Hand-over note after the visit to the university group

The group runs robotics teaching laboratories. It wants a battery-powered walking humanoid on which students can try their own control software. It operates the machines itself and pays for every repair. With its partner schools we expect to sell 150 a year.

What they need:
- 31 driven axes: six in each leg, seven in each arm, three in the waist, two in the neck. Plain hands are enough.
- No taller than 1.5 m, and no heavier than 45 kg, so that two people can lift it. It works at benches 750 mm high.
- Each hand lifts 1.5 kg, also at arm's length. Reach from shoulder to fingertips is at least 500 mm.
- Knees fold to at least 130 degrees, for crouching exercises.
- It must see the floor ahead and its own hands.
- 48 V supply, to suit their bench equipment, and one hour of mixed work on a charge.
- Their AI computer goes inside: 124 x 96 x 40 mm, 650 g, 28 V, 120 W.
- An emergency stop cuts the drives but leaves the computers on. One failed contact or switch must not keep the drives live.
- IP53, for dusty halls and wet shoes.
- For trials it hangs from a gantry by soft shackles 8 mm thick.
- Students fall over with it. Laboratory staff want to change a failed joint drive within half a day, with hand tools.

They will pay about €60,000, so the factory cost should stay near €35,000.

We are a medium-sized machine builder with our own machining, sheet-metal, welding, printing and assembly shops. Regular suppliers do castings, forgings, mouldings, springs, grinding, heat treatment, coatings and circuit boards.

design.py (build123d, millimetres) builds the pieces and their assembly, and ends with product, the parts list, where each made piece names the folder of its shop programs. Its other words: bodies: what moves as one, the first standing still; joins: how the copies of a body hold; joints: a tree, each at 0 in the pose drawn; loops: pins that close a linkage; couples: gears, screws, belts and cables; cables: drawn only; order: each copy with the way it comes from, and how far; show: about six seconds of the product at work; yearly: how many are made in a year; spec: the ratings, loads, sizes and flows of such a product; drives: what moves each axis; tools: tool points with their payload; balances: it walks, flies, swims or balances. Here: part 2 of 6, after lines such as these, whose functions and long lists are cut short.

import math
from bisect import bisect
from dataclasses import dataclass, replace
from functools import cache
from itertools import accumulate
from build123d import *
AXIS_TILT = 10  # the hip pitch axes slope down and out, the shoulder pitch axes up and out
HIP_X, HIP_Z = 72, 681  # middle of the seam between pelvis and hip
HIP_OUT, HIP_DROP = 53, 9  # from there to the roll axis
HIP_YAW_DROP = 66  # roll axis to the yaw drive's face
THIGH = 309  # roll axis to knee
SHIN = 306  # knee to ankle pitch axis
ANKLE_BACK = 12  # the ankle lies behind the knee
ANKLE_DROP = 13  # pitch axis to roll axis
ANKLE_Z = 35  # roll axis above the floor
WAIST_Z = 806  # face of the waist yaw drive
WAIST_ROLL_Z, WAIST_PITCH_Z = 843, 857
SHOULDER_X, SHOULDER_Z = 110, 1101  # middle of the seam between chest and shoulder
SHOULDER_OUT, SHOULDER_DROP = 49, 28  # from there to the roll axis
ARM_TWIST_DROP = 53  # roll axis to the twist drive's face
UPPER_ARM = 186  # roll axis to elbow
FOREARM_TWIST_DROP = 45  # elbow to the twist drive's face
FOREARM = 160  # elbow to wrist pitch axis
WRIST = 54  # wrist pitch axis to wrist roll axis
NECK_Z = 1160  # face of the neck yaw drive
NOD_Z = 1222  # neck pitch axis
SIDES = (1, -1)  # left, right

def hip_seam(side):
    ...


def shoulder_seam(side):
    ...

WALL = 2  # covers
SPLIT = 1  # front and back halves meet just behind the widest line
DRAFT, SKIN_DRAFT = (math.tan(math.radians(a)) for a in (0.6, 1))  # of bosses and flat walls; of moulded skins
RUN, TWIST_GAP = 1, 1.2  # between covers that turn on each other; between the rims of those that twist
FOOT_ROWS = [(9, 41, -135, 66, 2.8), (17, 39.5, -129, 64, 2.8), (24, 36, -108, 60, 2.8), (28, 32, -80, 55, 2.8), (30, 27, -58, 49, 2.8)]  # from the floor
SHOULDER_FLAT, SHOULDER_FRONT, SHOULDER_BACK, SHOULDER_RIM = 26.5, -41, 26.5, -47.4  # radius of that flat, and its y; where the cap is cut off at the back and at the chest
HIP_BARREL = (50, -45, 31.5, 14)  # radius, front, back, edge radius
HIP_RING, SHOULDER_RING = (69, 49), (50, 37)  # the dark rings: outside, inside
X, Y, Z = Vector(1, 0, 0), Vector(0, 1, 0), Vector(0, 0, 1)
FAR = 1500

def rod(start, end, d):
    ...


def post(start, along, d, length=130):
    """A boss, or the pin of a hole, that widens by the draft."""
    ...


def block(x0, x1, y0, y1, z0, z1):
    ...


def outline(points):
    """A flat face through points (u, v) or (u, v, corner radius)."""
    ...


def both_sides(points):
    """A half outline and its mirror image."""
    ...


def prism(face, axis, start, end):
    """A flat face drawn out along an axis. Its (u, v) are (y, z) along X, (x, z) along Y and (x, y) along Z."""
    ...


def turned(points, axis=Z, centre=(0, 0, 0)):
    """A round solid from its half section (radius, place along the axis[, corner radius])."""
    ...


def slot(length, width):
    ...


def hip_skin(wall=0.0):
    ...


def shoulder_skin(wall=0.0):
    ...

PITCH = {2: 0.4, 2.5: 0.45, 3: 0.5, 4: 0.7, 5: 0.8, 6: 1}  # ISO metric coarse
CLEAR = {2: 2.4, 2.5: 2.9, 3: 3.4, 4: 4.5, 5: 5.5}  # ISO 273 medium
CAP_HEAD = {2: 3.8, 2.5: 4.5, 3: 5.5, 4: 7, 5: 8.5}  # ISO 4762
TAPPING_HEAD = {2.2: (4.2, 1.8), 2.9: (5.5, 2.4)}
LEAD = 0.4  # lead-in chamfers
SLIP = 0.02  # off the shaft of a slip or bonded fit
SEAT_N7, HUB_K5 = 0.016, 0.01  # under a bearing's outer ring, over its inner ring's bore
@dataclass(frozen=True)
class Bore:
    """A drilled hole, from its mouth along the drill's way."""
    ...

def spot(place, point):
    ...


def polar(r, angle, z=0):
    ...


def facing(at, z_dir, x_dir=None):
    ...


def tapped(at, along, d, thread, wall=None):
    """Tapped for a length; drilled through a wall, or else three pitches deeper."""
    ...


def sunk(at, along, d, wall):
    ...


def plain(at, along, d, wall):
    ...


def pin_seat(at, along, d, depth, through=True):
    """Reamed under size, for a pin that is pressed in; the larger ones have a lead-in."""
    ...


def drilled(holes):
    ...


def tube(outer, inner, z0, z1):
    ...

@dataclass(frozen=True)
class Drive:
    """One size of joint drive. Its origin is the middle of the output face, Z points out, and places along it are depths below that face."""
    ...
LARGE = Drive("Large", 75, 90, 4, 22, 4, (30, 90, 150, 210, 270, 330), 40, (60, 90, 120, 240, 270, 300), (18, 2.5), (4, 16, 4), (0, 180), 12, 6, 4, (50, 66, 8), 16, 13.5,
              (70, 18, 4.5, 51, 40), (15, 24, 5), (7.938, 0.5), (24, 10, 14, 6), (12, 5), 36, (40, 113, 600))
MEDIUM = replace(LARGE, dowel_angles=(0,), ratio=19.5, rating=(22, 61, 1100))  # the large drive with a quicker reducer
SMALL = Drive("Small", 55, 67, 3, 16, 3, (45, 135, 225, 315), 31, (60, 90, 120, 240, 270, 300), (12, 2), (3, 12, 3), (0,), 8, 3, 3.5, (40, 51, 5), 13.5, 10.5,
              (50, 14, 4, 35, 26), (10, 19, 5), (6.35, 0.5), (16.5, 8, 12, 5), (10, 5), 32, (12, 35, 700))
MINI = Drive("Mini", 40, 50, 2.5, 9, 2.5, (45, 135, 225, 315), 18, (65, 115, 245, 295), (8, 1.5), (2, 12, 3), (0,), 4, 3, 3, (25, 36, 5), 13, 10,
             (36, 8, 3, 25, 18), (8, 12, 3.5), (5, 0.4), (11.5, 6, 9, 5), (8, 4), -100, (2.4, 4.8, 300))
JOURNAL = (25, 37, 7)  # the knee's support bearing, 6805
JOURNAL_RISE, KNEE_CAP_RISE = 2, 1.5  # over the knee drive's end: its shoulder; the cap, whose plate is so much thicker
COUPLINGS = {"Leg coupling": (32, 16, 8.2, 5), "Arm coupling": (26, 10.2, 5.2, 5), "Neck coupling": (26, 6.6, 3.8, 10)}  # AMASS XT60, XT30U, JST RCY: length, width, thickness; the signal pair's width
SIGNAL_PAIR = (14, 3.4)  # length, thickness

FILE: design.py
def coupling(name):
    """It lies along X, on z = 0, where its socket is held by foam tape."""
    length, width, t, signal = COUPLINGS[name]
    half, key = width / 2, round(t / 3, 1)
    with BuildPart() as part:
        add(prism(outline([(-half, 0), (half - key, 0), (half, key), (half, t - key), (half - key, t), (-half, t)]), "X", -length / 2, length / 2))
        add(block(-SIGNAL_PAIR[0] / 2, SIGNAL_PAIR[0] / 2, -half - signal, -half, 0, SIGNAL_PAIR[1]))
        add(block(-0.2, 0.2, -half, half, t - 0.3, t), mode=Mode.SUBTRACT)  # where plug and socket meet
    return part.part


def on_cap(s):
    """A coupling's place on a drive's cap, across from the lead block."""
    return facing((-round(0.23 * s.can), 0, -s.length), -Z, Y)


def dowel(d, length):
    with BuildPart() as part:
        add(turned([(0, 0), (d * 0.42, 0), (d / 2, d * 0.15), (d / 2, length - d * 0.15), (d * 0.42, length), (0, length)]))
    return part.part


# What a link needs to meet a drive; place is the drive's origin in the link
def seat_holes(s, place, wall, beyond=0):
    """The bore that locates a drive, and the threads for its flange."""
    length = min(wall, s.screws[0] - s.flange_t + 1.5)
    through = wall if wall < length + 6 * PITCH[s.screw] else None
    return [seat_bore(s, place, wall + beyond), *(tapped(polar(s.mount_r, a, -s.seat), -Z, s.screw, length, through).placed(place) for a in s.mount_angles)]


def seat_bore(s, place, wall):
    return Bore(Vector(0, 0, -s.seat), -Z, s.can, wall, sink=s.can + 2 * LEAD, reamed=True).placed(place)


def face_holes(s, place, wall, blind=False):
    """Countersunk screws, the dowels and the pilot, which is also the way of the lead and its plug."""
    d, _, proud = s.dowel
    return [hole.placed(place) for hole in (*(sunk(polar(s.out_circle / 2, a, wall), -Z, s.screw, wall) for a in s.out_angles),
                                            *(Bore(polar(s.out_circle / 2, a), Z, d + SLIP, proud + 1 if blind else wall, not blind, reamed=True) for a in s.dowel_angles),
                                            Bore(Vector(), Z, s.pilot[0], wall + (4 if blind else 0), not blind, sink=s.pilot[0] + 2 * LEAD, reamed=True))]


# ---------------------------------------------------------------- links
COVER_HOLE, FORMING_HOLE = 3.4, {2.2: 2.4, 2.9: 3.1}  # cover screws pass through the links, and so set the covers' places: M3; by the thread-forming screw's size
CORNER, DEEP_CORNER, WIDE_CORNER = 3.5, 5, 7  # inside corners, for cutters of 6.35, 9.525 and 12.7


def wrapped(r, points, centre=(0, 0)):
    """The outline of a disc with a tail through points (u, v[, radius]), which run anticlockwise; its flanks are tangents."""
    def touch(p, turn):
        u, v = p[0] - centre[0], p[1] - centre[1]
        a = math.atan2(v, u) + turn * math.acos(r / math.hypot(u, v))
        return centre[0] + r * math.cos(a), centre[1] + r * math.sin(a)

    with BuildSketch() as sketch:
        add(outline([touch(points[0], -1), *points, touch(points[-1], 1), centre]))
        with Locations(centre):
            Circle(r)
    return sketch.sketch.face()


def across_y(spots, front, back, d=COVER_HOLE):
    return [plain((x, back, z), -Y, d, back - front) for x, z in spots]


def on_ring(s, z_dir, x_dir, centre=(0, 0, 0)):
    """A drive whose middle lies at centre."""
    return facing(Vector(centre) + z_dir * (s.length / 2), z_dir, x_dir)


@dataclass(frozen=True)
class Bracket:
    """A foot on one drive's output, and a ring square to it that holds the next drive. The origin is the ring's middle, its axis Y; the foot looks toward -X."""
    lower: Drive
    upper: Drive
    out: float
    rise: float
    foot_t: float
    corners: tuple  # of the plate
    cover_screws: tuple
    window: tuple  # behind the pilot, by which the lead's plug comes out: length, height

    below = property(lambda b: facing((-b.out, 0, b.rise), X, Z))


HIP_BRACKET = Bracket(LARGE, LARGE, HIP_OUT, HIP_DROP, 7.5, ((-45.5, 38, 1), (-45.5, -29.5, 2), (-36, -29.5, CORNER)), ((-39, 32), (-41.5, -26.5)), (14, 9))
SHOULDER_BRACKET = Bracket(SMALL, SMALL, SHOULDER_OUT, SHOULDER_DROP, 6, ((-43, 50, 1), (-43, 5, 1)), ((-14, 36), (-36, 14)), (14, 11))
NECK_BRACKET = Bracket(MINI, MINI, NOD_Z - NECK_Z, 0, 5, ((-26, 26, 8), (-57, 15, 1), (-57, -15, 1), (-26, -26, 8)), ((-24, 20), (-24, -20)), (16, 9))


def bracket_holes(b):
    s, half = b.upper, b.upper.ring_w / 2
    seats = [tapped(spot(on_ring(s, Y, X), polar(s.mount_r, a, -s.seat)), -Y, s.screw, s.ring_w, s.ring_w) for a in s.mount_angles]
    bore = [seat_bore(s, on_ring(s, Y, X), s.ring_w), replace(seat_bore(s, on_ring(s, -Y, X), 1), reamed=False)]  # left and right, the drive enters from opposite sides
    return [*bore, *seats, *face_holes(b.lower, b.below, b.foot_t, True), *across_y(b.cover_screws, -half, half, FORMING_HOLE[2.2 if s is MINI else 2.9])]


def bracket(b):
    s, half = b.upper, b.upper.ring_w / 2
    with BuildPart() as part:
        add(prism(wrapped(s.flange / 2, b.corners), "Y", -half, half))
        add(rod((-b.out, 0, b.rise), (b.foot_t - b.out, 0, b.rise), 2 * b.lower.foot_r))
        with BuildSketch(Plane.XZ):
            with Locations((b.foot_t - b.out, b.rise)):
                RectangleRounded(*b.window, CORNER, align=(Align.MIN, Align.CENTER))
        extrude(amount=half, both=True, mode=Mode.SUBTRACT)
        add(drilled(bracket_holes(b)), mode=Mode.SUBTRACT)
    return part.part


@dataclass(frozen=True)
class Angle:
    """A cheek on one drive's output, and a base square to it on the output of the next. The origin is the first drive's middle, its axis Y; the base lies below."""
    upper: Drive
    lower: Drive
    cheek_t: float
    drop: float
    base_t: float
    corner: float  # the fillet between them
    half: float  # width of the stem
    base: tuple  # half outline (x, y), from the back forward
    ears: tuple = ()  # x of the cover screws, half thickness there, their size

    above = property(lambda a: on_ring(a.upper, Y, Z))
    below = property(lambda a: facing((0, 0, -a.drop), Z, -Y))
    inner = property(lambda a: a.upper.length / 2)
    outer = property(lambda a: a.upper.length / 2 + a.cheek_t)
    top = property(lambda a: a.base_t - a.drop)  # of the base
    middle = property(lambda a: a.top - min(a.base_t / 2, 4))  # height of the cover screws


HIP_ANGLE = Angle(LARGE, MEDIUM, 12.5, HIP_YAW_DROP, 13, DEEP_CORNER, 28, ((28, 6, 5), (40.5, 6), (40.5, -6), (28, -6, 5), (28, -27, 15)), (36.8, 6, 2.9))
SHOULDER_ANGLE = Angle(SMALL, SMALL, 6, ARM_TWIST_DROP, 7, CORNER, 21, ((21, 5, CORNER), (33, 5), (33, -5), (21, -5, CORNER), (21, -21, 12)), (29, 5, 2.2))
ELBOW_ANGLE = Angle(SMALL, MINI, 6, FOREARM_TWIST_DROP, 6.5, CORNER, 13.5, ((13.5, -28, 2),))
ELBOW_CAP_SCREWS, FOREARM_SCREWS = 8, 16  # either side of the middle
COVER_SCREW = 2.5  # into the links


def angle_holes(a):
    holes = [*face_holes(a.upper, a.above, a.cheek_t), *face_holes(a.lower, a.below, a.base_t)]
    if a.ears:
        return holes + across_y([(side * a.ears[0], a.middle) for side in SIDES], -a.ears[1], a.ears[1], FORMING_HOLE[a.ears[2]])
    holes += [tapped((side * ELBOW_CAP_SCREWS, y, a.middle), way_in, COVER_SCREW, 6) for side in SIDES for y, way_in in ((a.outer, -Y), (a.base[-1][1], Y))]
    return holes + [tapped((-a.half, side * FOREARM_SCREWS, a.middle), X, COVER_SCREW, 6) for side in SIDES]


def cheek_outline(r, half, bottom):
    top = [(-half, -r - 10, WIDE_CORNER)] if half < r else []
    return wrapped(r, [*top, (-half, bottom), (half, bottom), *((-p[0], *p[1:]) for p in top)])


def angle(a):
    lane = round(a.lower.tube[0] / 2 + 1.6)  # the cable's way to the next drive
    with BuildPart() as part:
        add(prism(cheek_outline(a.upper.foot_r, a.half, a.top), "Y", a.inner, a.outer))
        add(prism(outline(both_sides([(a.half, a.outer, 0.4 * a.cheek_t), *a.base])), "Z", -a.drop, a.top))
        fillet(part.edges().filter_by(Axis.X).sort_by_distance((0, a.inner, a.top))[0], a.corner)
        add(prism(Pos(0, -a.drop) * Rot(0, 0, 90) * slot(2 * a.base_t + 4 * lane, lane), "Y", 0, a.outer), mode=Mode.SUBTRACT)
        add(drilled(angle_holes(a)), mode=Mode.SUBTRACT)
    return part.part


@dataclass(frozen=True)
class Limb:
    """A collar round a twist drive, a pocketed plate, and a ring round the next drive. The origin is that ring's middle, its axis X."""
    size: Drive
    height: float  # of the twist drive's face
    collar_t: float
    edge: tuple  # the plate (y, z), anticlockwise from the back
    windows: tuple
    ribs: tuple  # (y, z) of the cross ribs that carry the covers
    rib: tuple  # half length, half thickness, half height, x of the screws

    above = property(lambda m: facing((0, 0, m.height), Z, -Y))
    below = property(lambda m: on_ring(m.size, X, Z))
    collar = property(lambda m: (m.height - m.size.seat - m.collar_t, m.height - m.size.seat))


THIGH_FRAME = Limb(LARGE, THIGH - HIP_YAW_DROP, 12, ((-1, 44), (3, 86, 40), (13, 112, 60), (45, 176, 30), (45, 209), (-45, 209), (-45, 0)),
                   (((38, 209, 7), (-38, 209, 7), (-38, 164, 7), (31, 164, 7), (38, 176, 7)), ((-36, 141, 7), (-36, 111, 7), (3, 111, 7), (18, 141, 7)), ((-36, 89, 7), (-36, 51, 7), (-11, 51, 7), (-8, 89, 7))),
                   ((0, 153), (-3, 100)), (31, 5, 5, 26))
UPPER_ARM_FRAME = Limb(SMALL, UPPER_ARM - ARM_TWIST_DROP, 9, ((29.5, 10), (31, 56), (33.5, 88), (33.5, 104.5), (-33.5, 104.5), (-33.5, 80, 20), (-16, 56), (-4, 32)),
                       (((28, 104.5, 5), (-28, 104.5, 5), (-28, 78, 5), (-20.5, 70, 5), (28, 70, 5)), ((24, 53, 5), (-7, 53, 5), (0, 37, 5), (24, 37, 5))),
                       ((4, 63),), (24, 4, 4, 19))


def limb_holes(m):
    _, half, _, x = m.rib
    return [*seat_holes(m.size, m.above, m.collar_t, 8), *seat_holes(m.size, m.below, m.size.ring_w),
            *(hole for y, z in m.ribs for hole in across_y([(x, z), (-x, z)], y - half, y + half, COVER_HOLE if m.size is LARGE else FORMING_HOLE[2.9]))]


def limb_plate(m):
    r = m.size.flange / 2
    with BuildSketch() as sketch:
        add(outline([(0, 0), *m.edge]))
        Circle(r)
        fillet([v for v in sketch.vertices() if abs(math.hypot(v.X, v.Y) - r) < 0.01 and v.Y > 10], WIDE_CORNER)
        add([outline(window) for window in m.windows], mode=Mode.SUBTRACT)
    return sketch.sketch.faces().sort_by(SortBy.AREA)[-1]


def limb(m):
    s, (length, half, high, _) = m.size, m.rib
    with BuildPart() as part:
        add(prism(limb_plate(m), "X", -s.ring_w / 2, s.ring_w / 2))
        add(rod((0, 0, m.collar[0]), (0, 0, m.collar[1]), s.flange))
        add([block(-length, length, y - half, y + half, z - high, z + high) for y, z in m.ribs])
        add(drilled(limb_holes(m)), mode=Mode.SUBTRACT)
    return part.part


# Forearm frame, from the wrist pitch axis
FOREARM_TWIST = facing((0, 0, FOREARM - FOREARM_TWIST_DROP), Z, -X)
WRIST_PITCH = on_ring(MINI, X, Z)
WRIST_ROLL = on_ring(MINI, -Y, Z, (0, 0, -WRIST))
MINI_CHEEK = (MINI.length / 2, MINI.length / 2 + 5)  # a cheek on a mini drive, from its middle
FOREARM_COLLAR = (FOREARM - FOREARM_TWIST_DROP - MINI.seat - 7, FOREARM - FOREARM_TWIST_DROP - MINI.seat)
FOREARM_HALF, FOREARM_STRUT, BRIDGE = 13.5, 25.5, (34, 46)
FORK_SCREWS, FORK_LANE = (8, 39.5), 3.6  # y either side, z; the slot by which the wrist's lead is laid into the pilot
FORK_CORNER = 5  # of the slot in its covers


def forearm_frame_holes():
    y, z = FORK_SCREWS
    return [*seat_holes(MINI, FOREARM_TWIST, 7, 4), *face_holes(MINI, WRIST_PITCH, 5),
            *(tapped((x, side * y, z), way_in, COVER_SCREW, 6) for side in SIDES for x, way_in in ((MINI_CHEEK[1], -X), (-FOREARM_STRUT, X)))]


def make_forearm_frame():
    (inner, outer), top, gap = MINI_CHEEK, FOREARM_COLLAR[0], MINI.can / 2 + 0.5
    with BuildPart() as part:
        add(prism(outline([(inner, -FOREARM_HALF), (outer, -FOREARM_HALF), (outer, BRIDGE[1]), (FOREARM_STRUT, BRIDGE[1] + 14, 20), (FOREARM_STRUT, top), (-FOREARM_STRUT, top),
                           (-FOREARM_STRUT, BRIDGE[0], 2), (inner, BRIDGE[0], CORNER)]), "Y", -FOREARM_HALF, FOREARM_HALF))
        add(prism(outline(both_sides([(gap, BRIDGE[1], WIDE_CORNER), (gap, top, CORNER)])), "Y", -FOREARM_HALF, FOREARM_HALF), mode=Mode.SUBTRACT)
        add(prism(outline([(-FOREARM_HALF, top), (-FOREARM_HALF, -FOREARM_HALF, 13), (FOREARM_HALF, -FOREARM_HALF, 13), (FOREARM_HALF, top)]), "X", -outer, outer), mode=Mode.INTERSECT)
        add(rod((0, 0, top), (0, 0, FOREARM_COLLAR[1]), MINI.flange))
        add(block(inner, outer, -FORK_LANE / 2, FORK_LANE / 2, -FOREARM_HALF, 0), mode=Mode.SUBTRACT)
        add(drilled(forearm_frame_holes()), mode=Mode.SUBTRACT)
    return part.part


WRIST_WEB = (-25.5, -28.5)  # where the two rings of the wrist meet
WRIST_SCREWS = ((16.5, -30.5), (-16.5, -30.5))


def wrist_frame_holes():
    half = MINI.ring_w / 2
    return [*seat_holes(MINI, WRIST_PITCH, MINI.ring_w), *seat_holes(MINI, WRIST_ROLL, MINI.ring_w), *across_y(WRIST_SCREWS, -half, half, FORMING_HOLE[2.2])]


def make_wrist_frame():
    half, r = MINI.ring_w / 2, MINI.flange / 2
    with BuildPart() as part:
        add(prism(wrapped(r, [(-10, WRIST_WEB[1]), (10, WRIST_WEB[1])]), "X", -half, half))
        add(prism(wrapped(r, both_sides([(19.4, -37, CORNER), (19.4, WRIST_WEB[0], 3)]), (0, -WRIST)), "Y", -half, half))
        add(drilled(wrist_frame_holes()), mode=Mode.SUBTRACT)
    return part.part


HAND_SCREWS, HAND_TANG = ((7, -37), (-7, -37), (0, -48)), (8, -80, -50)  # the tang in the palm: half width at its tip, tip, root
HAND_FACE = on_ring(MINI, -Y, Z)


def hand_plate_outline(play=0.0):
    half, (tip_half, tip, root) = MINI.foot_r + play, HAND_TANG
    return outline(both_sides([(tip_half + play, tip - play, 4), (half, root, 10), (half, half, half - 0.5)]))


def hand_plate_holes():
    return [*face_holes(MINI, HAND_FACE, 5), *across_y(HAND_SCREWS, -MINI_CHEEK[1], -MINI_CHEEK[0])]


def make_hand_plate():
    with BuildPart() as part:
        add(prism(hand_plate_outline(), "Y", -MINI_CHEEK[1], -MINI_CHEEK[0]))
        add(drilled(hand_plate_holes()), mode=Mode.SUBTRACT)
    return part.part


# Shin, from the knee
KNEE_DRIVE = THIGH_FRAME.below
SHIN_PLATE = (ANKLE_BACK - 8, ANKLE_BACK + 8, ANKLE_BACK + 16)  # front, back, back round the drives
SHIN_TOP, SHIN_STEP, SHIN_WEB = -50, (-63, -203), 4
SHIN_PAD = (SHIN_PLATE[0] - 8.5, -130)  # front and lower end; on it the upper drive stands forward, so that its rod clears the lower crank
ANKLE_SEATS = ((SHIN_PAD[0], -96), (SHIN_PLATE[0], -165))  # (y, z)
ANKLE_DRIVES = [facing((0, y - SMALL.seat, z), -Y, -side * X) for (y, z), side in zip(ANKLE_SEATS, SIDES)]
CRANK_DROOP = 10  # standing, the cranks hang below level, as the toes rise further than they fall
ANKLE_OUTPUTS = [place * Rot(0, 0, -side * CRANK_DROOP) for place, side in zip(ANKLE_DRIVES, SIDES)]
KNEE_CHEEK_T, KNEE_SLOT = 7, (4.5, -37, 22, 9)  # the way of the lead and its plug through the cheek: y, z, length, width
KNEE_CHEEK = (LARGE.length / 2, LARGE.length / 2 + KNEE_CHEEK_T)
IDLER_FACE = LARGE.length / 2 + JOURNAL_RISE
SHIN_EDGE = [(33.5, -100), (33.5, -182, 30), (30, -215), (24.5, -268), (21, -SHIN + 11), (21, -SHIN - 8)]  # (x, z)
ANKLE_SLOT = (7.5, -SHIN + 15)  # half width, top of its arch
SHIN_SCREWS = ((26, -68.5, SHIN_PAD[0], SHIN_PLATE[2]), (-26, -130.5, SHIN_PLATE[0], SHIN_PLATE[2]),
               *((0, z, SHIN_PLATE[0], SHIN_PLATE[0] + SHIN_WEB) for z in (-226, -250)))  # x, z, front, back
IDLER_SCREWS, IDLER_DOWELS, IDLER_DOWEL = ((1, -56), (8, -65), (15, -74)), ((15, -55), (0.5, -75)), (4, 10)  # (y, z); diameter, length
KNEE_CAP_SCREWS = ((-4, -31), (13, -29))
KNEE_PIT = (14, -42, 12)  # the cheeks' back edges are hollow, so that the knee folds: y, z, radius
ANKLE_PINS, WAIST_PINS = ((8, 40), (6, 40)), ((10, 50), (10, 60))  # pitch, roll: diameter, length


def shin_frame_holes():
    return [*face_holes(LARGE, KNEE_DRIVE, KNEE_CHEEK_T), *(hole for place, (y, _) in zip(ANKLE_DRIVES, ANKLE_SEATS) for hole in seat_holes(SMALL, place, SHIN_PLATE[2] - y)),
            *(plain((x, back, z), -Y, COVER_HOLE, back - front) for x, z, front, back in SHIN_SCREWS),
            *(tapped((-IDLER_FACE, y, z), X, 4, 9) for y, z in IDLER_SCREWS), *(pin_seat((-IDLER_FACE, y, z), X, IDLER_DOWEL[0], IDLER_DOWEL[1] - 3, False) for y, z in IDLER_DOWELS),
            *(tapped((KNEE_CHEEK[1], y, z), -X, COVER_SCREW, KNEE_CHEEK_T, KNEE_CHEEK_T) for y, z in KNEE_CAP_SCREWS),
            pin_seat((SHIN_EDGE[-1][0], ANKLE_BACK, -SHIN), -X, ANKLE_PINS[0][0], 2 * SHIN_EDGE[-1][0])]


def make_shin_frame():
    (front, back, thick), (inner, outer), (slot_half, arch) = SHIN_PLATE, KNEE_CHEEK, ANKLE_SLOT
    face = [(outer, LARGE.foot_r), (outer, -50), (37.5, -76), (33.5, -92, 20), *SHIN_EDGE[1:], (slot_half, -SHIN - 8), (slot_half, arch, 7), (-slot_half, arch, 7), (-slot_half, -SHIN - 8),
            *((-p[0], *p[1:]) for p in reversed(SHIN_EDGE)), (-IDLER_FACE, -80), (-IDLER_FACE, SHIN_TOP, 2), (inner, SHIN_TOP, CORNER), (inner, LARGE.foot_r)]
    side = [(front, -SHIN - 8, 7.9), (back, -SHIN - 8, 7.9), (back, SHIN_STEP[0]), (front, SHIN_STEP[0])]
    with BuildPart() as part:
        add(prism(outline(side), "X", -outer, outer))
        add(block(-outer, inner, front, back, SHIN_STEP[0], -40))
        add(prism(wrapped(LARGE.foot_r, [(SHIN_PAD[0], -74, 12), (SHIN_PAD[0], -85), (back, -85), (back, SHIN_STEP[0]), KNEE_PIT]), "X", inner, outer))
        add(prism(outline(both_sides([(outer, -40), (outer, SHIN_PAD[1] + 22), (outer - 22, SHIN_PAD[1], 10)])), "Y", SHIN_PAD[0], front))
        add(block(-outer, outer, thick - 3.2, thick, -40, 40), mode=Mode.SUBTRACT)  # the vise grips the drives' seat alone
        add(block(-SHIN_EDGE[0][0], SHIN_EDGE[0][0], back, thick, *SHIN_STEP))
        add(prism(outline(face), "Y", -LARGE.foot_r - 1, thick + 1), mode=Mode.INTERSECT)
        add(prism(outline(both_sides([(13, -280, WIDE_CORNER), (13, SHIN_STEP[1] - 12, WIDE_CORNER)])), "Y", front + SHIN_WEB, thick), mode=Mode.SUBTRACT)  # pocket
        add(prism(Pos(*KNEE_SLOT[:2]) * Rot(0, 0, 90) * slot(*KNEE_SLOT[2:]), "X", inner, outer), mode=Mode.SUBTRACT)
        add(drilled(shin_frame_holes()), mode=Mode.SUBTRACT)
    return part.part


IDLER_T, IDLER_ARM_T, IDLER_GRIP = JOURNAL[2] + 1.2, 5, 2.8  # at the bearing; of the arm; under its screws' heads


def knee_cheek_holes():
    return [Bore(Vector(-IDLER_FACE, 0, 0), -X, JOURNAL[1] - SEAT_N7, JOURNAL[2], False, sink=JOURNAL[1] + 2 * LEAD, reamed=True), *(plain((-IDLER_FACE, y, z), -X, CLEAR[4], IDLER_GRIP) for y, z in IDLER_SCREWS),
            *(Bore(Vector(-IDLER_FACE, y, z), -X, IDLER_DOWEL[0] + SLIP, IDLER_ARM_T, reamed=True) for y, z in IDLER_DOWELS),
            *(tapped((-IDLER_FACE - IDLER_ARM_T, y, z), X, COVER_SCREW, IDLER_ARM_T, IDLER_ARM_T) for y, z in KNEE_CAP_SCREWS)]


def make_knee_cheek():
    """Two dowels locate it and carry its load. Within their play it settles on the bearing; its screws have flat seats, and don't pull it aside."""
    r = JOURNAL[1] / 2
    with BuildPart() as part:
        add(prism(wrapped(r + 4, [(-10, -36), (-4, -80, 4), (21, -80, 5), (21, -65), KNEE_PIT]), "X", -IDLER_FACE - IDLER_ARM_T, -IDLER_FACE))
        add(rod((-IDLER_FACE - IDLER_ARM_T, 0, 0), (-IDLER_FACE - IDLER_T, 0, 0), 2 * r + 7))
        add(rod((-IDLER_FACE, 0, 0), (-IDLER_FACE - IDLER_T, 0, 0), 2 * r - 4), mode=Mode.SUBTRACT)
        add([rod((-IDLER_FACE - IDLER_GRIP, y, z), (-IDLER_FACE - IDLER_ARM_T, y, z), 8.2) for y, z in IDLER_SCREWS], mode=Mode.SUBTRACT)
        add(drilled(knee_cheek_holes()), mode=Mode.SUBTRACT)
    return part.part


@dataclass(frozen=True)
class Cross:
    """The block of a universal joint. Its origin is on the pitch axis; the roll axis lies below."""
    half: float  # over the bushes' flanges, which take the thrust
    half_length: float
    drop: float
    pins: tuple
    top_r: float

    steel = property(lambda c: (c.half - BUSH_WALL, c.half_length - BUSH_WALL))
    mouths = property(lambda c: [(Vector(centre) + side * axis * half, side * axis, d, half)
                                 for centre, axis, half, (d, _) in zip(((0, 0, 0), (0, 0, -c.drop)), (X, Y), c.steel, c.pins) for side in SIDES])  # place, way out, pin, half the bore's length


ANKLE_CROSS = Cross(7.4, 10, ANKLE_DROP, ANKLE_PINS, 8)
WAIST_CROSS = Cross(15, 19, WAIST_PITCH_Z - WAIST_ROLL_Z, WAIST_PINS, 10)
BUSH_WALL, SIDE_PLAY = 1, 0.1
BUSHES = {6: (8, 12), 8: (5.5, 15), 10: (12, 18)}  # ISO 3547 with a flange, by bore: length, flange


def cross_holes(c):
    """Each bore is reamed through from one end, and has a lead-in at both."""
    return [Bore(at, -out, d + 2 * BUSH_WALL, 1 if k % 2 else 2 * half, sink=d + 2 * (BUSH_WALL + LEAD), reamed=not k % 2) for k, (at, out, d, half) in enumerate(c.mouths)]


def cross(c):
    (half, length), bottom = c.steel, -c.drop - c.pins[1][0] / 2 - BUSH_WALL - 3
    with BuildPart() as part:
        add(prism(wrapped(c.top_r, [(-length, 9 - c.drop), (-length, bottom), (length, bottom), (length, 9 - c.drop)]), "X", -half, half))
        add(drilled(cross_holes(c)), mode=Mode.SUBTRACT)
    return part.part


def bush(d):
    """Its flange stands on z = 0."""
    (length, flange), bore, r = BUSHES[d], d / 2 + 0.02, d / 2 + BUSH_WALL
    with BuildPart() as part:
        add(turned([(bore, BUSH_WALL), (flange / 2, BUSH_WALL), (flange / 2, 0), (r, 0), (r, BUSH_WALL + 0.3 - length), (r - 0.3, BUSH_WALL - length), (bore, BUSH_WALL - length)]))
    return part.part


# Cranks, rods and rod ends
ROD_PIN, ROD_BAR, ROD_BITE = 6, 8, 9  # pins and threads, the side of the rods' square shank, how far a rod end is screwed in
BALL_D, BALL_HALF, EYE_D, EYE_W, STUD, STUD_THREAD = 12.7, 4.5, 18, 6.75, 36, 22  # rod end POS 6; at the cranks it tilts 9 degrees at most
ANKLE_CRANK, WAIST_CRANK = (SMALL, 25, 6, 3.5), (MEDIUM, 32, 7, 5)  # drive, radius, thickness, height of the ball's boss
CRANK_BOSS, BALL_SEAT = 12, (9, 2)  # across the boss; across its tip, which is the ball's flat, and its height
LOCK_NUT = (10, 3)  # ISO 4035 M6: across flats, height
WASHER = (6.4, 11, 1.6)  # ISO 7092 M6
ROD_FOOT = (15, -32, 36)  # middle of a lower ball, from the floor under the ankle
WAIST_DRIVE_X, WAIST_DRIVE_Z = 47, 936
WAIST_DRIVES = [on_ring(LARGE, -Y, side * X, (side * WAIST_DRIVE_X, 0, WAIST_DRIVE_Z)) for side in SIDES]
WAIST_ROD_FOOT = (24.5, -47, 850)
ROOT, GRIND = 0.3, 0.1  # the fillet at a journal's shoulder; what the lathe leaves for the wheel


@dataclass(frozen=True)
class Swivel:
    """A rod's lower joint: a spherical plain bearing with a wide ball (ISO 12240-1, series G), on a shaft with a slim shoulder."""
    name: str
    bore: float
    outside: float
    ball_d: float
    ball_w: float
    race_w: float
    eye_d: float
    out: float  # of the ball's middle, from the shaft's
    post_half: float
    shoulder: float
    screw: tuple  # thread, length
    washer: float  # thickness

    seat = property(lambda w: w.bore + 2)
    tilt = property(lambda w: math.degrees(math.acos(w.shoulder / w.ball_d) - math.asin(w.race_w / w.ball_d)))  # until the race meets the shoulder


ANKLE_SWIVEL = Swivel("Ankle", 6, 16, 13, 9, 5, 18, ROD_FOOT[0], 6, 7.5, (4, 6), 0)  # a rod end of its own; it tilts 32.1 degrees, of which the ankle's roll takes 29.5
ANKLE_ROD_D, EYE_NECK = 7.938, (6, 13, 17)  # drawn bar; the lower rod end's neck: diameter, where it widens, its shoulder
WAIST_SWIVEL = Swivel("Waist", 10, 22, 18, 12, 7, 28, WAIST_ROD_FOOT[0], 14.5, 11, (6, 8), WASHER[2])  # tilts 29.4 degrees, of which the waist's roll takes 26.1
YOKE_HALF = WAIST_SWIVEL.post_half


def crank_ball(crank, drive):
    return spot(drive, (-crank[1], 0, crank[2] + crank[3] + BALL_HALF))


def crank_holes(crank):
    s, throw, t, boss = crank
    return [*face_holes(s, Location(), t), tapped((-throw, 0, t + boss), -Z, ROD_PIN, t + boss, t + boss)]


def crank(size):
    s, throw, t, boss = size
    with BuildPart() as part:
        add(prism(wrapped(s.foot_r - 1, [(-throw - 7, 5.5, 5), (-throw - 7, -5.5, 5)]), "Z", 0, t))
        add(rod((-throw, 0, t), (-throw, 0, t + boss - BALL_SEAT[1]), CRANK_BOSS))
        add(rod((-throw, 0, t), (-throw, 0, t + boss), BALL_SEAT[0]))
        add(drilled(crank_holes(size)), mode=Mode.SUBTRACT)
    return part.part


def ankle_rod_ends(k):
    """Upper and lower ball of an ankle rod, from the knee."""
    x, y, z = ROD_FOOT
    return crank_ball(ANKLE_CRANK, ANKLE_OUTPUTS[k]), Vector(SIDES[k] * x, ANKLE_BACK + y, z - ANKLE_Z - ANKLE_DROP - SHIN)


def waist_rod_ends(k):
    x, y, z = WAIST_ROD_FOOT
    return crank_ball(WAIST_CRANK, WAIST_DRIVES[k]), Vector(SIDES[k] * x, y, z)


def rod_length(ends):
    """From the middle of its eye. The rod end's thread takes up the rest."""
    return round((ends[0] - ends[1]).length - STUD + ROD_BITE)


def rod_holes(ends, w):
    return [Bore(Vector(w.race_w / 2, 0, 0), -X, w.outside - SEAT_N7, w.race_w, sink=w.outside + 2 * LEAD, reamed=True), tapped((0, 0, rod_length(ends)), -Z, ROD_PIN, ROD_BITE + 3)]


def push_rod(ends, w):
    """Shank and eye are one piece; the eye is as thin as its bearing's race."""
    half, r = ROD_BAR / 2, w.eye_d / 2
    with BuildSketch() as profile:
        Circle(r)
        Rectangle(ROD_BAR, rod_length(ends), align=(Align.CENTER, Align.MIN))
        fillet(profile.vertices().filter_by_position(Axis.Y, half, r), 2 * WIDE_CORNER)
    with BuildPart() as part:
        add(prism(profile.sketch.face(), "X", -half, half))
        add([block(side * w.race_w / 2, side * half, -r, r, -r, 2 * r) for side in SIDES], mode=Mode.SUBTRACT)
        add(drilled(rod_holes(ends, w)), mode=Mode.SUBTRACT)
    return part.part


def ankle_rod_holes(k):
    return [tapped((0, 0, z), along, ROD_PIN, ROD_BITE + 3) for z, along in ((EYE_NECK[2], Z), (rod_length(ankle_rod_ends(k)), -Z))]


def ankle_rod(k):
    """A round bar with a rod end screwed into either end. The origin is the middle of the lower one."""
    with BuildPart() as part:
        with BuildSketch(Plane.XY.offset(EYE_NECK[2])):
            Circle(ANKLE_ROD_D / 2)
        extrude(amount=rod_length(ankle_rod_ends(k)) - EYE_NECK[2])
        add(drilled(ankle_rod_holes(k)), mode=Mode.SUBTRACT)
    return part.part

def ball_head(w):
    """A rod end with a round head, whose mouths flare so that the shaft can tilt."""
    (neck, flare, shoulder), r, ball = EYE_NECK, w.eye_d / 2, w.ball_d / 2 + 0.03
    edge, rim = (math.sqrt(ball ** 2 - w.race_w ** 2 / 4), w.race_w / 2), (math.sqrt(r ** 2 - w.ball_w ** 2 / 4), w.ball_w / 2)
    stem = [(neck / 2, ball + 1), (neck / 2, flare), (ANKLE_ROD_D / 2, shoulder - 1), (ANKLE_ROD_D / 2, shoulder), (ROD_PIN / 2, shoulder), (ROD_PIN / 2, shoulder + ROD_BITE)]
    with BuildPart() as part:
        with BuildSketch():
            with BuildLine():
                ThreePointArc((-edge[1], edge[0]), (0, ball), (edge[1], edge[0]))
                Line((edge[1], edge[0]), (rim[1], rim[0]))
                ThreePointArc((rim[1], rim[0]), (0, r), (-rim[1], rim[0]))
                Line((-rim[1], rim[0]), (-edge[1], edge[0]))
            make_face()
        revolve(axis=Axis.X)
        add(turned([(0, ball + 1), *stem, (0, shoulder + ROD_BITE)]))
    return part.part


def ball_shaft_section(w, stock=0.0):
    """It is pressed into its post up to the collar. A screw at each end clamps a ball against a shoulder. stock: on seat and journals, before they are ground."""
    half, seat, shoulder, r = w.post_half, (w.seat + 0.01) / 2 + stock, w.shoulder / 2, w.bore / 2 - 0.005 + stock
    start, end, collar = w.out - w.ball_w / 2, w.out + w.ball_w / 2 - 0.1, w.seat / 2 + 0.75
    root = [(r + ROOT, start), (r, start + ROOT)] if stock else [(r, start, ROOT)]
    journal = [(shoulder, start), *root, (r, end - 0.3), (r - 0.3, end), (0, end)]
    return [*((p[0], -p[1], *p[2:]) for p in reversed(journal)), (shoulder, -half - 1), (seat, -half), (seat, half), (collar, half), (collar, half + 1), (shoulder, half + 1.5), *journal]


def ball_shaft_holes(w):
    """They end short of the shoulders, where the journals are solid."""
    end = ball_shaft_section(w)[-1][1]
    return [tapped((0, 0, side * end), -side * Z, w.screw[0], w.screw[1] - w.washer + 0.5) for side in SIDES]


def ball_shaft(w):
    with BuildPart() as part:
        add(turned(ball_shaft_section(w)))
        add(drilled(ball_shaft_holes(w)), mode=Mode.SUBTRACT)
    return part.part


def make_rod_end_eye():
    with BuildPart() as part:
        Cylinder(EYE_D / 2, EYE_W, rotation=(90, 0, 0))
        chamfer(part.edges().filter_by(GeomType.CIRCLE), 0.6)
        add(rod((0, 0, 0), (0, 0, -STUD), ROD_PIN))
        Sphere(BALL_D / 2 + 0.03, rotation=(90, 0, 0), mode=Mode.SUBTRACT)
    return part.part


def bored_ball(d, width, bore, edge):
    """Its bore, H7, lies along Y."""
    with BuildPart() as part:
        Sphere(d / 2, rotation=(90, 0, 0))
        Box(d + 1, width, d + 1, mode=Mode.INTERSECT)
        hole = [(bore / 2 + 0.005, width / 2 - edge), (bore / 2 + edge, width / 2), (0, width / 2)]
        add(turned([*((r, -z) for r, z in reversed(hole)), *hole], Y), mode=Mode.SUBTRACT)
    return part.part


def make_rod_end_ball():
    return bored_ball(BALL_D, 2 * BALL_HALF, ROD_PIN, 0.25)


def swivel_ball(w):
    return bored_ball(w.ball_d, w.ball_w, w.bore, ROOT)


def swivel_race(w):
    with BuildPart() as part:
        Cylinder(w.outside / 2, w.race_w, rotation=(0, 90, 0))
        chamfer(part.edges().filter_by(GeomType.CIRCLE), 0.3)
        Sphere(w.ball_d / 2 + 0.03, rotation=(0, 90, 0), mode=Mode.SUBTRACT)
    return part.part


def make_washer():
    with BuildPart() as part:
        add(tube(WASHER[1], WASHER[0], 0, WASHER[2]))
    return part.part


def make_lock_nut():
    with BuildPart() as part:
        with BuildSketch():
            RegularPolygon(LOCK_NUT[0] / 2, 6, major_radius=False)
            Circle(ROD_PIN / 2, mode=Mode.SUBTRACT)
        extrude(amount=LOCK_NUT[1])
    return part.part


# Foot, from the floor under the ankle
SOLE_T, FOOT_PLATE_T = 4, 5
FOOT_POSTS, POST_TOP = ((ROD_FOOT[1] - 9, -ANKLE_CROSS.half_length - SIDE_PLAY), (ANKLE_CROSS.half_length + SIDE_PLAY, 20)), 44.5
FOOT_SCREWS = ((22, -62), (-22, -62), (24, 38), (-24, 38))
FOOT_RIB = (-100, 45, 17)  # from, to, top


def foot_outline():
    _, half, toe, heel, _ = FOOT_ROWS[0]
    return outline(both_sides([(half - 12, toe - 1, 21), (half + 0.5, toe + 45, 120), (half + 0.5, heel - 45, 120), (half - 11, heel + 1, 22)]))


def foot_plate_holes():
    return [pin_seat((0, FOOT_POSTS[1][1], ANKLE_Z), -Y, ANKLE_PINS[1][0], ANKLE_PINS[1][1] + 2, False),
            pin_seat((ANKLE_SWIVEL.post_half, *ROD_FOOT[1:]), -X, ANKLE_SWIVEL.seat, 2 * ANKLE_SWIVEL.post_half), *(sunk((x, y, SOLE_T), Z, 3, FOOT_PLATE_T) for x, y in FOOT_SCREWS)]


def make_foot_plate():
    half, top = ANKLE_SLOT[0], SOLE_T + FOOT_PLATE_T
    with BuildPart() as part:
        add(prism(foot_outline(), "Z", SOLE_T, top))
        add(prism(outline(both_sides([(half, FOOT_RIB[0], 7), (half, FOOT_RIB[1], 7)])), "Z", top, FOOT_RIB[2]))
        add([block(-wide, wide, *post, FOOT_RIB[2], POST_TOP) for wide, post in zip((ANKLE_SWIVEL.post_half, half), FOOT_POSTS)])
        add(drilled(foot_plate_holes()), mode=Mode.SUBTRACT)
    return part.part


def make_sole():
    with BuildPart() as part:
        add(prism(foot_outline(), "Z", 0, SOLE_T))
        add([rod((x, y, 0), (x, y, SOLE_T), 8) for x, y in FOOT_SCREWS], mode=Mode.SUBTRACT)  # the cover's screws stay in reach
    return part.part


# Pelvis and waist
WAIST_DRIVE = facing((0, 0, WAIST_Z), Z, Y)
HIP_DRIVES = [hip_seam(side) * facing((0, 0, 0), side * X, Z) for side in SIDES]
PELVIS_WALL, PELVIS_COLLAR, PELVIS_LEG = 14, (WAIST_Z - LARGE.seat - 12, WAIST_Z - LARGE.seat), (38.2, 46, 18)  # leg: inside, outside, half width
PELVIS_SCREWS = ((42, 752), (-42, 752))
IMU, IMU_Z = (8, 26, 14), 760


def on_seam(seam, out, up, corner=0):
    """A place (x, z) given along and across a tilted axis."""
    p = spot(seam(1), (out, 0, up))
    return p.X, p.Z, corner


def pelvis_frame_holes():
    _, outside, half = PELVIS_LEG
    return [*seat_holes(LARGE, WAIST_DRIVE, 12, 8), *(hole for place in HIP_DRIVES for hole in seat_holes(LARGE, place, PELVIS_WALL, 8)), *across_y(PELVIS_SCREWS, -half, half, 3.8),
            *(tapped((outside, side * 10, IMU_Z), -X, 2.5, 4.5) for side in SIDES)]


def make_pelvis_frame():
    (inside, outside, half), (low, top), r, seat = PELVIS_LEG, PELVIS_COLLAR, LARGE.flange / 2, -LARGE.seat
    crotch = lambda up: (0, HIP_Z + HIP_X * math.tan(math.radians(AXIS_TILT)) + up / math.cos(math.radians(AXIS_TILT)))
    front = both_sides([(*crotch(-r - 1), 40), on_seam(hip_seam, seat - 22, -r - 1, 20), on_seam(hip_seam, seat, 3 - r), on_seam(hip_seam, seat, r + 3), (outside, 742, WIDE_CORNER), (outside, low)])
    window = both_sides([crotch(-39), on_seam(hip_seam, seat - PELVIS_WALL, -39, WIDE_CORNER), on_seam(hip_seam, seat - PELVIS_WALL, r - 3, WIDE_CORNER), (inside, 738, 10), (inside, low, WIDE_CORNER)])
    centre = on_seam(hip_seam, seat - PELVIS_WALL / 2, 0)[1]
    side = wrapped(r + 1, [(half, 744, 10), (half, low), (-half, low), (-half, 744, 10)], (0, centre))
    with BuildPart() as part:
        add(prism(outline(front), "Y", -r - 2, r + 2))
        add(prism(outline(window), "Y", -r - 2, r + 2), mode=Mode.SUBTRACT)
        add(prism(side, "X", -HIP_X, HIP_X), mode=Mode.INTERSECT)
        add(rod((0, 0, low), (0, 0, top), LARGE.flange))
        add(drilled(pelvis_frame_holes()), mode=Mode.SUBTRACT)
    return part.part


YOKE_BASE, YOKE_POST, YOKE_BACK, YOKE_NOSE, YOKE_TOP = 8, WAIST_CROSS.half_length + SIDE_PLAY, 30, -57, 860
BOWL_SCREWS = ((11, 822), (-11, 822))
YOKE_CHIN, YOKE_SADDLE = -34, 853


def waist_yoke_holes():
    return [*face_holes(MEDIUM, WAIST_DRIVE, YOKE_BASE), pin_seat((0, YOKE_BACK, WAIST_ROLL_Z), -Y, WAIST_PINS[1][0], WAIST_PINS[1][1] + 2, False),
            pin_seat((YOKE_HALF, *WAIST_ROD_FOOT[1:]), -X, WAIST_SWIVEL.seat, 2 * YOKE_HALF),
            *(tapped((x, YOKE_BACK, z), -Y, COVER_SCREW, 6) for x, z in BOWL_SCREWS)]


def make_waist_yoke():
    base = WAIST_Z + YOKE_BASE
    side = [(YOKE_BACK, base), (YOKE_BACK, YOKE_SADDLE, 3), (YOKE_POST, YOKE_SADDLE, 3), (YOKE_POST, base, CORNER), (-YOKE_POST, base, CORNER), (-YOKE_POST, YOKE_SADDLE, 3), (-33, YOKE_SADDLE, 10), (-42, YOKE_TOP, 5),
            (YOKE_NOSE, YOKE_TOP, 8), (YOKE_NOSE, 843, 8), (YOKE_CHIN, 828, 10), (YOKE_CHIN, base)]
    with BuildPart() as part:
        add(prism(outline(both_sides([(LARGE.foot_r, YOKE_CHIN - 1, 9), (LARGE.foot_r, YOKE_BACK + 1, 9)])), "Z", WAIST_Z, base))
        add(prism(outline([(YOKE_BACK, base - 1), *side[1:-1], (YOKE_CHIN, base - 1)]), "X", -YOKE_HALF, YOKE_HALF))
        add(block(-50, 50, YOKE_CHIN, YOKE_BACK, WAIST_Z, base).fuse(block(-50, 50, YOKE_NOSE, YOKE_BACK, base, YOKE_TOP)), mode=Mode.INTERSECT)
        add(drilled(waist_yoke_holes()), mode=Mode.SUBTRACT)
    return part.part


# Torso
KEEL = LARGE.ring_w / 2
POSTS, POST_END, SILL = (75.5, 96), 1056, 982
PACK_LEAD = (24, 9, 5)  # the notch in the sill for the battery's lead: x, width, depth
FORK = (WAIST_CROSS.half + SIDE_PLAY, 26, 872)  # inside, outside, top of the gap
POST_X = sum(POSTS) / 2 + 0.25
CHEST_SCREWS, BAY_SCREWS, LAP_SCREWS = ((88, 965), (-88, 965)), (1002, 1012), (1031, 1047)
POWER_POSTS = [(side * (WAIST_DRIVE_X + polar(LARGE.mount_r, 60).X), WAIST_DRIVE_Z + up * polar(LARGE.mount_r, 60).Y) for side in SIDES for up in SIDES]
STOP_Z, STEEL_PILLAR = 940, (4, 70, 7, 8)  # thread, length, across flats, stud
PACK_PILLARS, STOP_PILLARS = [(side * 81.5, 1026) for side in SIDES], [(0, STOP_Z + up * 20) for up in SIDES]  # they tie the battery and the stop button's guard to the frame


def torso_frame_holes():
    return [*(hole for place in WAIST_DRIVES for hole in seat_holes(LARGE, place, 2 * KEEL)), *across_y(CHEST_SCREWS, -KEEL, KEEL),
            pin_seat((FORK[1], 0, WAIST_PITCH_Z), -X, WAIST_PINS[0][0], 2 * FORK[1]),
            *(tapped((side * POST_X, KEEL, z), -Y, 3, 8) for side in SIDES for z in BAY_SCREWS), *(tapped((side * POST_X, -KEEL, z), Y, 5, 12) for side in SIDES for z in LAP_SCREWS),
            *(tapped((x, KEEL, z), -Y, 3, 7) for x, z in POWER_POSTS), *(tapped((x, KEEL, z), -Y, STEEL_PILLAR[0], STEEL_PILLAR[3] + 1.5) for x, z in PACK_PILLARS + STOP_PILLARS)]


def make_torso_frame():
    (inside, outside, gap), bottom = FORK, WAIST_PITCH_Z - KEEL
    front = both_sides([(inside, gap, CORNER), (inside, bottom), (outside, bottom), (outside, gap + 2, 14), (86, 902, 30), (POSTS[1], 950, 60), (POSTS[1], POST_END), (POSTS[0], POST_END), (POSTS[0], SILL, CORNER)])
    with BuildPart() as part:
        add(prism(outline(front), "Y", -KEEL, KEEL))
        add(prism(Pos(PACK_LEAD[0], SILL) * Rot(0, 0, 90) * slot(2 * PACK_LEAD[2], PACK_LEAD[1]), "Y", -KEEL, KEEL), mode=Mode.SUBTRACT)
        add(drilled(torso_frame_holes()), mode=Mode.SUBTRACT)
    return part.part


SHOULDER_DRIVES = [shoulder_seam(side) * facing((0, 0, 0), side * X, Z) for side in SIDES]
NECK_DRIVE = facing((0, 0, NECK_Z), Z, Y)
GIRDLE_HALF, GIRDLE_WALL, DECK, LUG_DECK = 33.5, 14, (NECK_Z - MINI.seat - 9, NECK_Z - MINI.seat), 1135
LAP = (1022, 12)  # lower end of the girdle's legs, their thickness; its walls stand on the torso frame's posts
CHEST_TAB = (34, 1120, 7, 5)  # under the deck: x and z of the screw, half width, half thickness
COWL_TAB, COWL_SCREWS = (6, 5, 1154), ((40, 1148), (-40, 1148))  # half width, half thickness, top
LUG_FOOT, LUG_SCREWS = (62, 6), (73, 9)


def girdle_holes():
    return [*seat_holes(MINI, NECK_DRIVE, 9), *(hole for place in SHOULDER_DRIVES for hole in seat_holes(SMALL, place, GIRDLE_WALL, 4)), *across_y(COWL_SCREWS, -COWL_TAB[1], COWL_TAB[1], FORMING_HOLE[2.9]),
            *across_y([(side * CHEST_TAB[0], CHEST_TAB[1]) for side in SIDES], -CHEST_TAB[3], CHEST_TAB[3]),
            *(plain((side * POST_X, -KEEL - LAP[1], z), Y, CLEAR[5], LAP[1]) for side in SIDES for z in LAP_SCREWS),
            *(tapped((side * LUG_SCREWS[0], end * LUG_SCREWS[1], LUG_DECK), -Z, 5, 8) for side in SIDES for end in SIDES)]


def make_shoulder_girdle():
    seat, (under, top), bottom = -SMALL.seat, DECK, POST_END
    slope = math.tan(math.radians(AXIS_TILT))
    at_height = lambda out, z, corner=0: (on_seam(shoulder_seam, out, 0)[0] - (z - on_seam(shoulder_seam, out, 0)[1]) * slope, z, corner)
    front = both_sides([(34, under, 10), (44, 1124), at_height(seat - GIRDLE_WALL, 1124, DEEP_CORNER), at_height(seat - GIRDLE_WALL, bottom), at_height(seat, bottom), at_height(seat, LUG_DECK),
                        (57, LUG_DECK, DEEP_CORNER), (50, top)])
    inner, outer = at_height(seat - GIRDLE_WALL, bottom)[0], at_height(seat, bottom)[0]
    lap = [at_height(seat - GIRDLE_WALL, bottom + 4), (inner, bottom, 10), (inner - 4, bottom - 7), (inner - 4, LAP[0]), (outer, LAP[0]), (outer, bottom), at_height(seat, bottom + 4)]
    x, z, wide, thick = CHEST_TAB
    tab = [(x - wide - 6, under + 2), (x - wide - 6, under), (x - wide, under, DEEP_CORNER), (x - wide, z - 10, 6), (x + wide, z - 10, 6), (x + wide, 1124, DEEP_CORNER), (x + wide + 6, 1124), (x + wide + 6, under + 2)]
    with BuildPart() as part:
        add(prism(outline(front), "Y", -GIRDLE_HALF, GIRDLE_HALF))
        add([prism(outline([(side * p[0], *p[1:]) for p in lap]), "Y", -KEEL - LAP[1], -KEEL) for side in SIDES])
        add([prism(outline([(side * p[0], *p[1:]) for p in tab]), "Y", -thick, thick) for side in SIDES])
        add([block(x - COWL_TAB[0], x + COWL_TAB[0], -COWL_TAB[1], COWL_TAB[1], top, COWL_TAB[2]) for x, _ in COWL_SCREWS])
        add(drilled(girdle_holes()), mode=Mode.SUBTRACT)
    return part.part


LUG_HALF, LUG_EYE, LUG_Z, LUG_R = 15, 9, 1157, 8.5  # half width of its foot; the eye's diameter and height; the radius round it
LUG_INNER, LUG_OUTER = 89.3, -3.8  # its upright inner face; its outer one, which leans with the shoulder's seam, from that
LUG_SEAL = (16, 10)  # a foam ring either side of the eye


def lug_flank(z):
    """The x of its outer face at a height."""
    x, middle, _ = on_seam(shoulder_seam, LUG_OUTER, 0)
    return x - (z - middle) * math.tan(math.radians(AXIS_TILT))


def lug_holes():
    mouth = lug_flank(LUG_Z - LUG_EYE / 2)
    return [*(sunk((LUG_SCREWS[0], side * LUG_SCREWS[1], LUG_DECK + LUG_FOOT[1]), -Z, 5, LUG_FOOT[1]) for side in SIDES), plain((LUG_INNER, 0, LUG_Z), X, LUG_EYE, mouth - LUG_INNER)]


def make_lifting_lug():
    """It stands in the shells' fairing, and its eye alone shows."""
    (start, t), top = LUG_FOOT, LUG_Z + LUG_R
    flank = [(lug_flank(LUG_DECK), LUG_DECK), (lug_flank(top + 1), top + 1), (LUG_INNER, top + 1), (LUG_INNER, LUG_DECK + t, DEEP_CORNER)]
    with BuildPart() as part:
        add(prism(outline([(start, LUG_DECK), *flank, (start, LUG_DECK + t)]), "Y", -LUG_HALF, LUG_HALF))
        add(prism(wrapped(LUG_R, [(-LUG_HALF, LUG_DECK + t), (-LUG_HALF, LUG_DECK), (LUG_HALF, LUG_DECK), (LUG_HALF, LUG_DECK + t)], (0, LUG_Z)), "X", start, SHOULDER_X), mode=Mode.INTERSECT)
        add(drilled(lug_holes()), mode=Mode.SUBTRACT)
    return part.part


# Head frame, from the neck pitch axis
NOD_DRIVE = on_ring(MINI, X, Z)
SHELF, HEAD_SCREWS = (37, 43), ((52, 40), (-52, 40))
LIDAR, LIDAR_Y, LIDAR_SCREWS = (60, 44, 56), -32, ((18, -32), (-18, -32))
HEAD_COMPUTER, HEAD_COMPUTER_Y, HEAD_COMPUTER_SCREWS = (65, 30, 16), 9, [(side * 29, end * 11.5) for side in SIDES for end in SIDES]
HEAD_BOSS = (5.5, SHELF[1] + 3)  # the computer stands on its four mounting pads alone: diameter, top


def head_frame_holes():
    return [*face_holes(MINI, NOD_DRIVE, 5), *across_y(HEAD_SCREWS, -6, 6), *(sunk((x, y, SHELF[0]), Z, 3, SHELF[1] - SHELF[0]) for x, y in LIDAR_SCREWS),
            *(tapped((x, HEAD_COMPUTER_Y + y, HEAD_BOSS[1]), -Z, 2.5, 6, HEAD_BOSS[1] - SHELF[0]) for x, y in HEAD_COMPUTER_SCREWS)]


def make_head_frame():
    with BuildPart() as part:
        add(prism(wrapped(MINI.foot_r, [(MINI.foot_r, SHELF[0]), (-MINI.foot_r, SHELF[0])]), "X", *MINI_CHEEK))
        add(prism(outline(both_sides([(28, -44, 8), (28, -6, CORNER), (57, -6, 2), (57, 6, 2), (42, 6, CORNER), (34, 25, 3)])), "Z", *SHELF))
        add([rod((x, HEAD_COMPUTER_Y + y, SHELF[1]), (x, HEAD_COMPUTER_Y + y, HEAD_BOSS[1]), HEAD_BOSS[0]) for x, y in HEAD_COMPUTER_SCREWS])
        add(drilled(head_frame_holes()), mode=Mode.SUBTRACT)
    return part.part


# ---------------------------------------------------------------- covers
TAPPING_LENGTHS = (9.5, 13, 16, 19, 22, 25, 32, 38, 45, 50)
CAP_LENGTHS = (8, 12, 20, 30, 35, 40)
LUG_GRIP, LUG_SCREW = 3, "ISO7380 M2.5x8"
INSERT, PILLARS = (4, 4), (30, 45)  # heat-set, M3: hole, length; lengths of the M3 pillars


@dataclass(frozen=True)
class Tie:
    """A thread-forming screw from behind: through the back half and the link, into a boss of the front half."""
    x: float
    z: float
    front: float
    back: float
    d: float = 2.9
    spare: float = 1.5  # the pilot hole's depth beyond the tip

    bite = property(lambda t: round(2.3 * t.d, 1))
    length = property(lambda t: next(n for n in TAPPING_LENGTHS if n >= t.back - t.front + t.bite + 2))
    head = property(lambda t: facing((t.x, t.front - t.bite + t.length, t.z), Y))
    head_d = property(lambda t: TAPPING_HEAD[t.d][0])
    screw = property(lambda t: f"TAPPING {t.d}x{t.length}")

    def tower(self):
        return post((self.x, self.back, self.z), Y, self.head_d + 2.5)

    def well(self):
        seat, shank, head = self.head.position.Y, self.d / 2 + 0.2, self.head_d / 2 + 0.25
        return turned([(0, self.back), (shank, self.back), (shank, seat), (head, seat), (head + 120 * DRAFT, seat + 120), (0, seat + 120)], Y, (self.x, 0, self.z))

    def pilot(self):
        return rod((self.x, self.front, self.z), (self.x, self.front - self.bite - self.spare, self.z), round(0.78 * self.d, 1))

    def bosses(self):
        return [post((self.x, self.front, self.z), -Y, 2 * self.d), self.tower()]

    def holes(self):
        return [self.pilot(), self.well()]


def cored_boss(at, along, outside, hole, length=45):
    """A moulded boss, hollow down to the wall; only its seat has no draft."""
    seat = INSERT[1] + 2.5
    return turned([(hole / 2, 0), (outside / 2, 0), (outside / 2 + length * DRAFT, length), (hole / 2 - (length - seat) * DRAFT, length), (hole / 2, seat)], along, at)


@dataclass(frozen=True)
class Pillar(Tie):
    """In moulded covers the screw goes into a brass pillar, which stands in an insert in a short boss of the front half."""
    d: float = 3
    pillar: float = PILLARS[0]

    bite = 5.5
    length = property(lambda t: next(n for n in CAP_LENGTHS if n >= t.back - t.front + t.bite + 2))
    head_d = property(lambda t: CAP_HEAD[t.d])
    screw = property(lambda t: f"ISO4762 M{t.d}x{t.length}")
    foot = property(lambda t: facing((t.x, t.front - t.pillar, t.z), Y))

    def bosses(self):
        return [cored_boss(self.foot.position, -Y, INSERT[0] + self.d, INSERT[0]), self.tower()]

    def holes(self):
        return [self.well()]


@dataclass(frozen=True)
class Lug:
    """A boss by which a cover is screwed to a face of its link."""
    at: tuple
    out: Vector

    head = property(lambda g: facing(Vector(g.at) + g.out * LUG_GRIP, g.out))
    screw = LUG_SCREW

    def bosses(self):
        return [rod(self.at, Vector(self.at) + self.out * 45, 7.6)]

    def holes(self):
        return [turned([(0, 0), (1.45, 0), (1.45, LUG_GRIP), (2.6, LUG_GRIP), (2.6, 45), (0, 45)], self.out, self.at)]


def ties(spots, front, back, d=2.9):
    return [Tie(x, z, front, back, d) for x, z in spots]


def shell(skin, fixings, cuts=(), pads=()):
    """A body less its room, with the bosses of its screws standing in the room."""
    with BuildPart() as room:
        add(skin(WALL))
        add([*(boss for fixing in fixings for boss in fixing.bosses()), *pads], mode=Mode.SUBTRACT)
    with BuildPart() as part:
        add(skin())
        add(room.part, mode=Mode.SUBTRACT)
        for cut in cuts:
            add(cut, mode=Mode.SUBTRACT)
        add([hole for fixing in fixings for hole in fixing.holes()], mode=Mode.SUBTRACT)
    return part.part


def part_of(whole, *boxes, side=1):
    """What lies of a shell within the boxes; side -1 gives its mirror image."""
    with BuildPart() as part:
        add(whole)
        for box in boxes:
            add(box, mode=Mode.INTERSECT)
        if side < 0:
            mirror(about=Plane.YZ, mode=Mode.REPLACE)
    return part.part


def front_of(y=SPLIT):
    return block(-FAR, FAR, -FAR, y, -FAR, FAR)


def back_of(y=SPLIT):
    return block(-FAR, FAR, y, FAR, -FAR, FAR)


LIP, LIP_PLAY = 2, 0.2  # where two halves lap
FORE, AFT = -1, 1


def lapped(skin, end, carrier=FORE, y=SPLIT):
    """What belongs to the half at one end. The carrier's rim has a lip, which lies in a rebate of the other's and keeps the seam flush."""
    box, play = front_of(y) if end == FORE else back_of(y), LIP_PLAY * (end != carrier)
    lip = skin((WALL + LIP_PLAY) / 2 - play) & block(-FAR, FAR, y + carrier, y - carrier * (LIP + play), -FAR, FAR)
    return box + lip if end == carrier else box - lip


def beside(half, r):
    """Room for the cheeks of a hinge."""
    return [rod((side * half, 0, 0), (side * 80, 0, 0), 2 * r) for side in SIDES]


RING_SEAT, RING_H = 0.8, 1.8


def ring_groove(ring, front):
    return tube(ring[0] + 0.3, ring[1] - 0.3, front - 1, front + RING_SEAT).moved(facing((0, 0, 0), Y))


def dark_ring(size):
    with BuildPart() as part:
        add(tube(*size, 0, RING_H))
        chamfer(part.faces().sort_by(Axis.Z)[-1].edges(), 0.5)
    return part.part


HIP_TIES = ties(HIP_BRACKET.cover_screws, -LARGE.ring_w / 2, LARGE.ring_w / 2)
SHOULDER_TIES = ties(SHOULDER_BRACKET.cover_screws, -SMALL.ring_w / 2, SMALL.ring_w / 2)
HIP_SLEEVE_TIES, ARM_SLEEVE_TIES = (ties([(side * a.ears[0], a.middle) for side in SIDES], -a.ears[1], *a.ears[1:]) for a in (HIP_ANGLE, SHOULDER_ANGLE))
THIGH_TIES, UPPER_ARM_TIES = ([kind(side * m.rib[3], z, y - m.rib[1], y + m.rib[1]) for y, z in m.ribs for side in SIDES] for m, kind in ((THIGH_FRAME, Pillar), (UPPER_ARM_FRAME, Tie)))
SHIN_SPLIT = SHIN_PLATE[0]
SHIN_TIES = [Pillar(*screw) for screw in SHIN_SCREWS]
KNEE_LUGS = [Lug((side * KNEE_CHEEK[1], y, z), side * X) for side in SIDES for y, z in KNEE_CAP_SCREWS]
ELBOW_LUGS = [Lug((x, side * ELBOW_CAP_SCREWS, ELBOW_ANGLE.middle), out) for x, out in ((ELBOW_ANGLE.outer, X), (ELBOW_ANGLE.base[-1][1], -X)) for side in SIDES]
FOREARM_LUGS = [Lug((side * FOREARM_SCREWS, ELBOW_ANGLE.half, ELBOW_ANGLE.middle), Y) for side in SIDES]
FORK_LUGS = [Lug((x, side * FORK_SCREWS[0], FORK_SCREWS[1]), out) for x, out in ((MINI_CHEEK[1], X), (-FOREARM_STRUT, -X)) for side in SIDES]
WRIST_TIES = ties(WRIST_SCREWS, -MINI.ring_w / 2, MINI.ring_w / 2, 2.2)
HAND_TIES = [Tie(x, z, -MINI_CHEEK[1], -MINI_CHEEK[0], 2.2, 0.6) for x, z in HAND_SCREWS]
PELVIS_TIES = ties(PELVIS_SCREWS, -PELVIS_LEG[2], PELVIS_LEG[2])
BOWL_TIES, BOWL_LUGS = ties(((62, 840), (-62, 840)), SPLIT, SPLIT), [Lug((x, YOKE_BACK, z), Y) for x, z in BOWL_SCREWS]
CHEST_TIES = [Pillar(side * x, z, front, back, pillar=PILLARS[1]) for side in SIDES for x, z, front, back in (
    (*CHEST_SCREWS[0], -KEEL, KEEL), (*CHEST_TAB[:2], -CHEST_TAB[3], CHEST_TAB[3]), (90, 898, SPLIT, SPLIT))]  # on the torso frame, on the girdle, half to half
COWL_TIES = ties(COWL_SCREWS, -COWL_TAB[1], COWL_TAB[1])
NECK_TIES = ties(NECK_BRACKET.cover_screws, -MINI.ring_w / 2, MINI.ring_w / 2, 2.2)
HEAD_TIES = ties(HEAD_SCREWS, -6, 6) + ties(((0, 116),), SPLIT, SPLIT)
NECK_PLACE = facing((0, 0, NOD_Z), Y, Z)  # of the neck bracket and its covers


@cache
def hip_shell():
    return shell(hip_skin, HIP_TIES, [rod((0, 0, 0), (0, 60, 0), LARGE.can + 2 * RUN), ring_groove(HIP_RING, HIP_BARREL[1])])


@cache
def shoulder_shell():
    return shell(shoulder_skin, SHOULDER_TIES, [rod((0, 0, 0), (0, 60, 0), SMALL.can + 2 * RUN), ring_groove(SHOULDER_RING, SHOULDER_FRONT)])
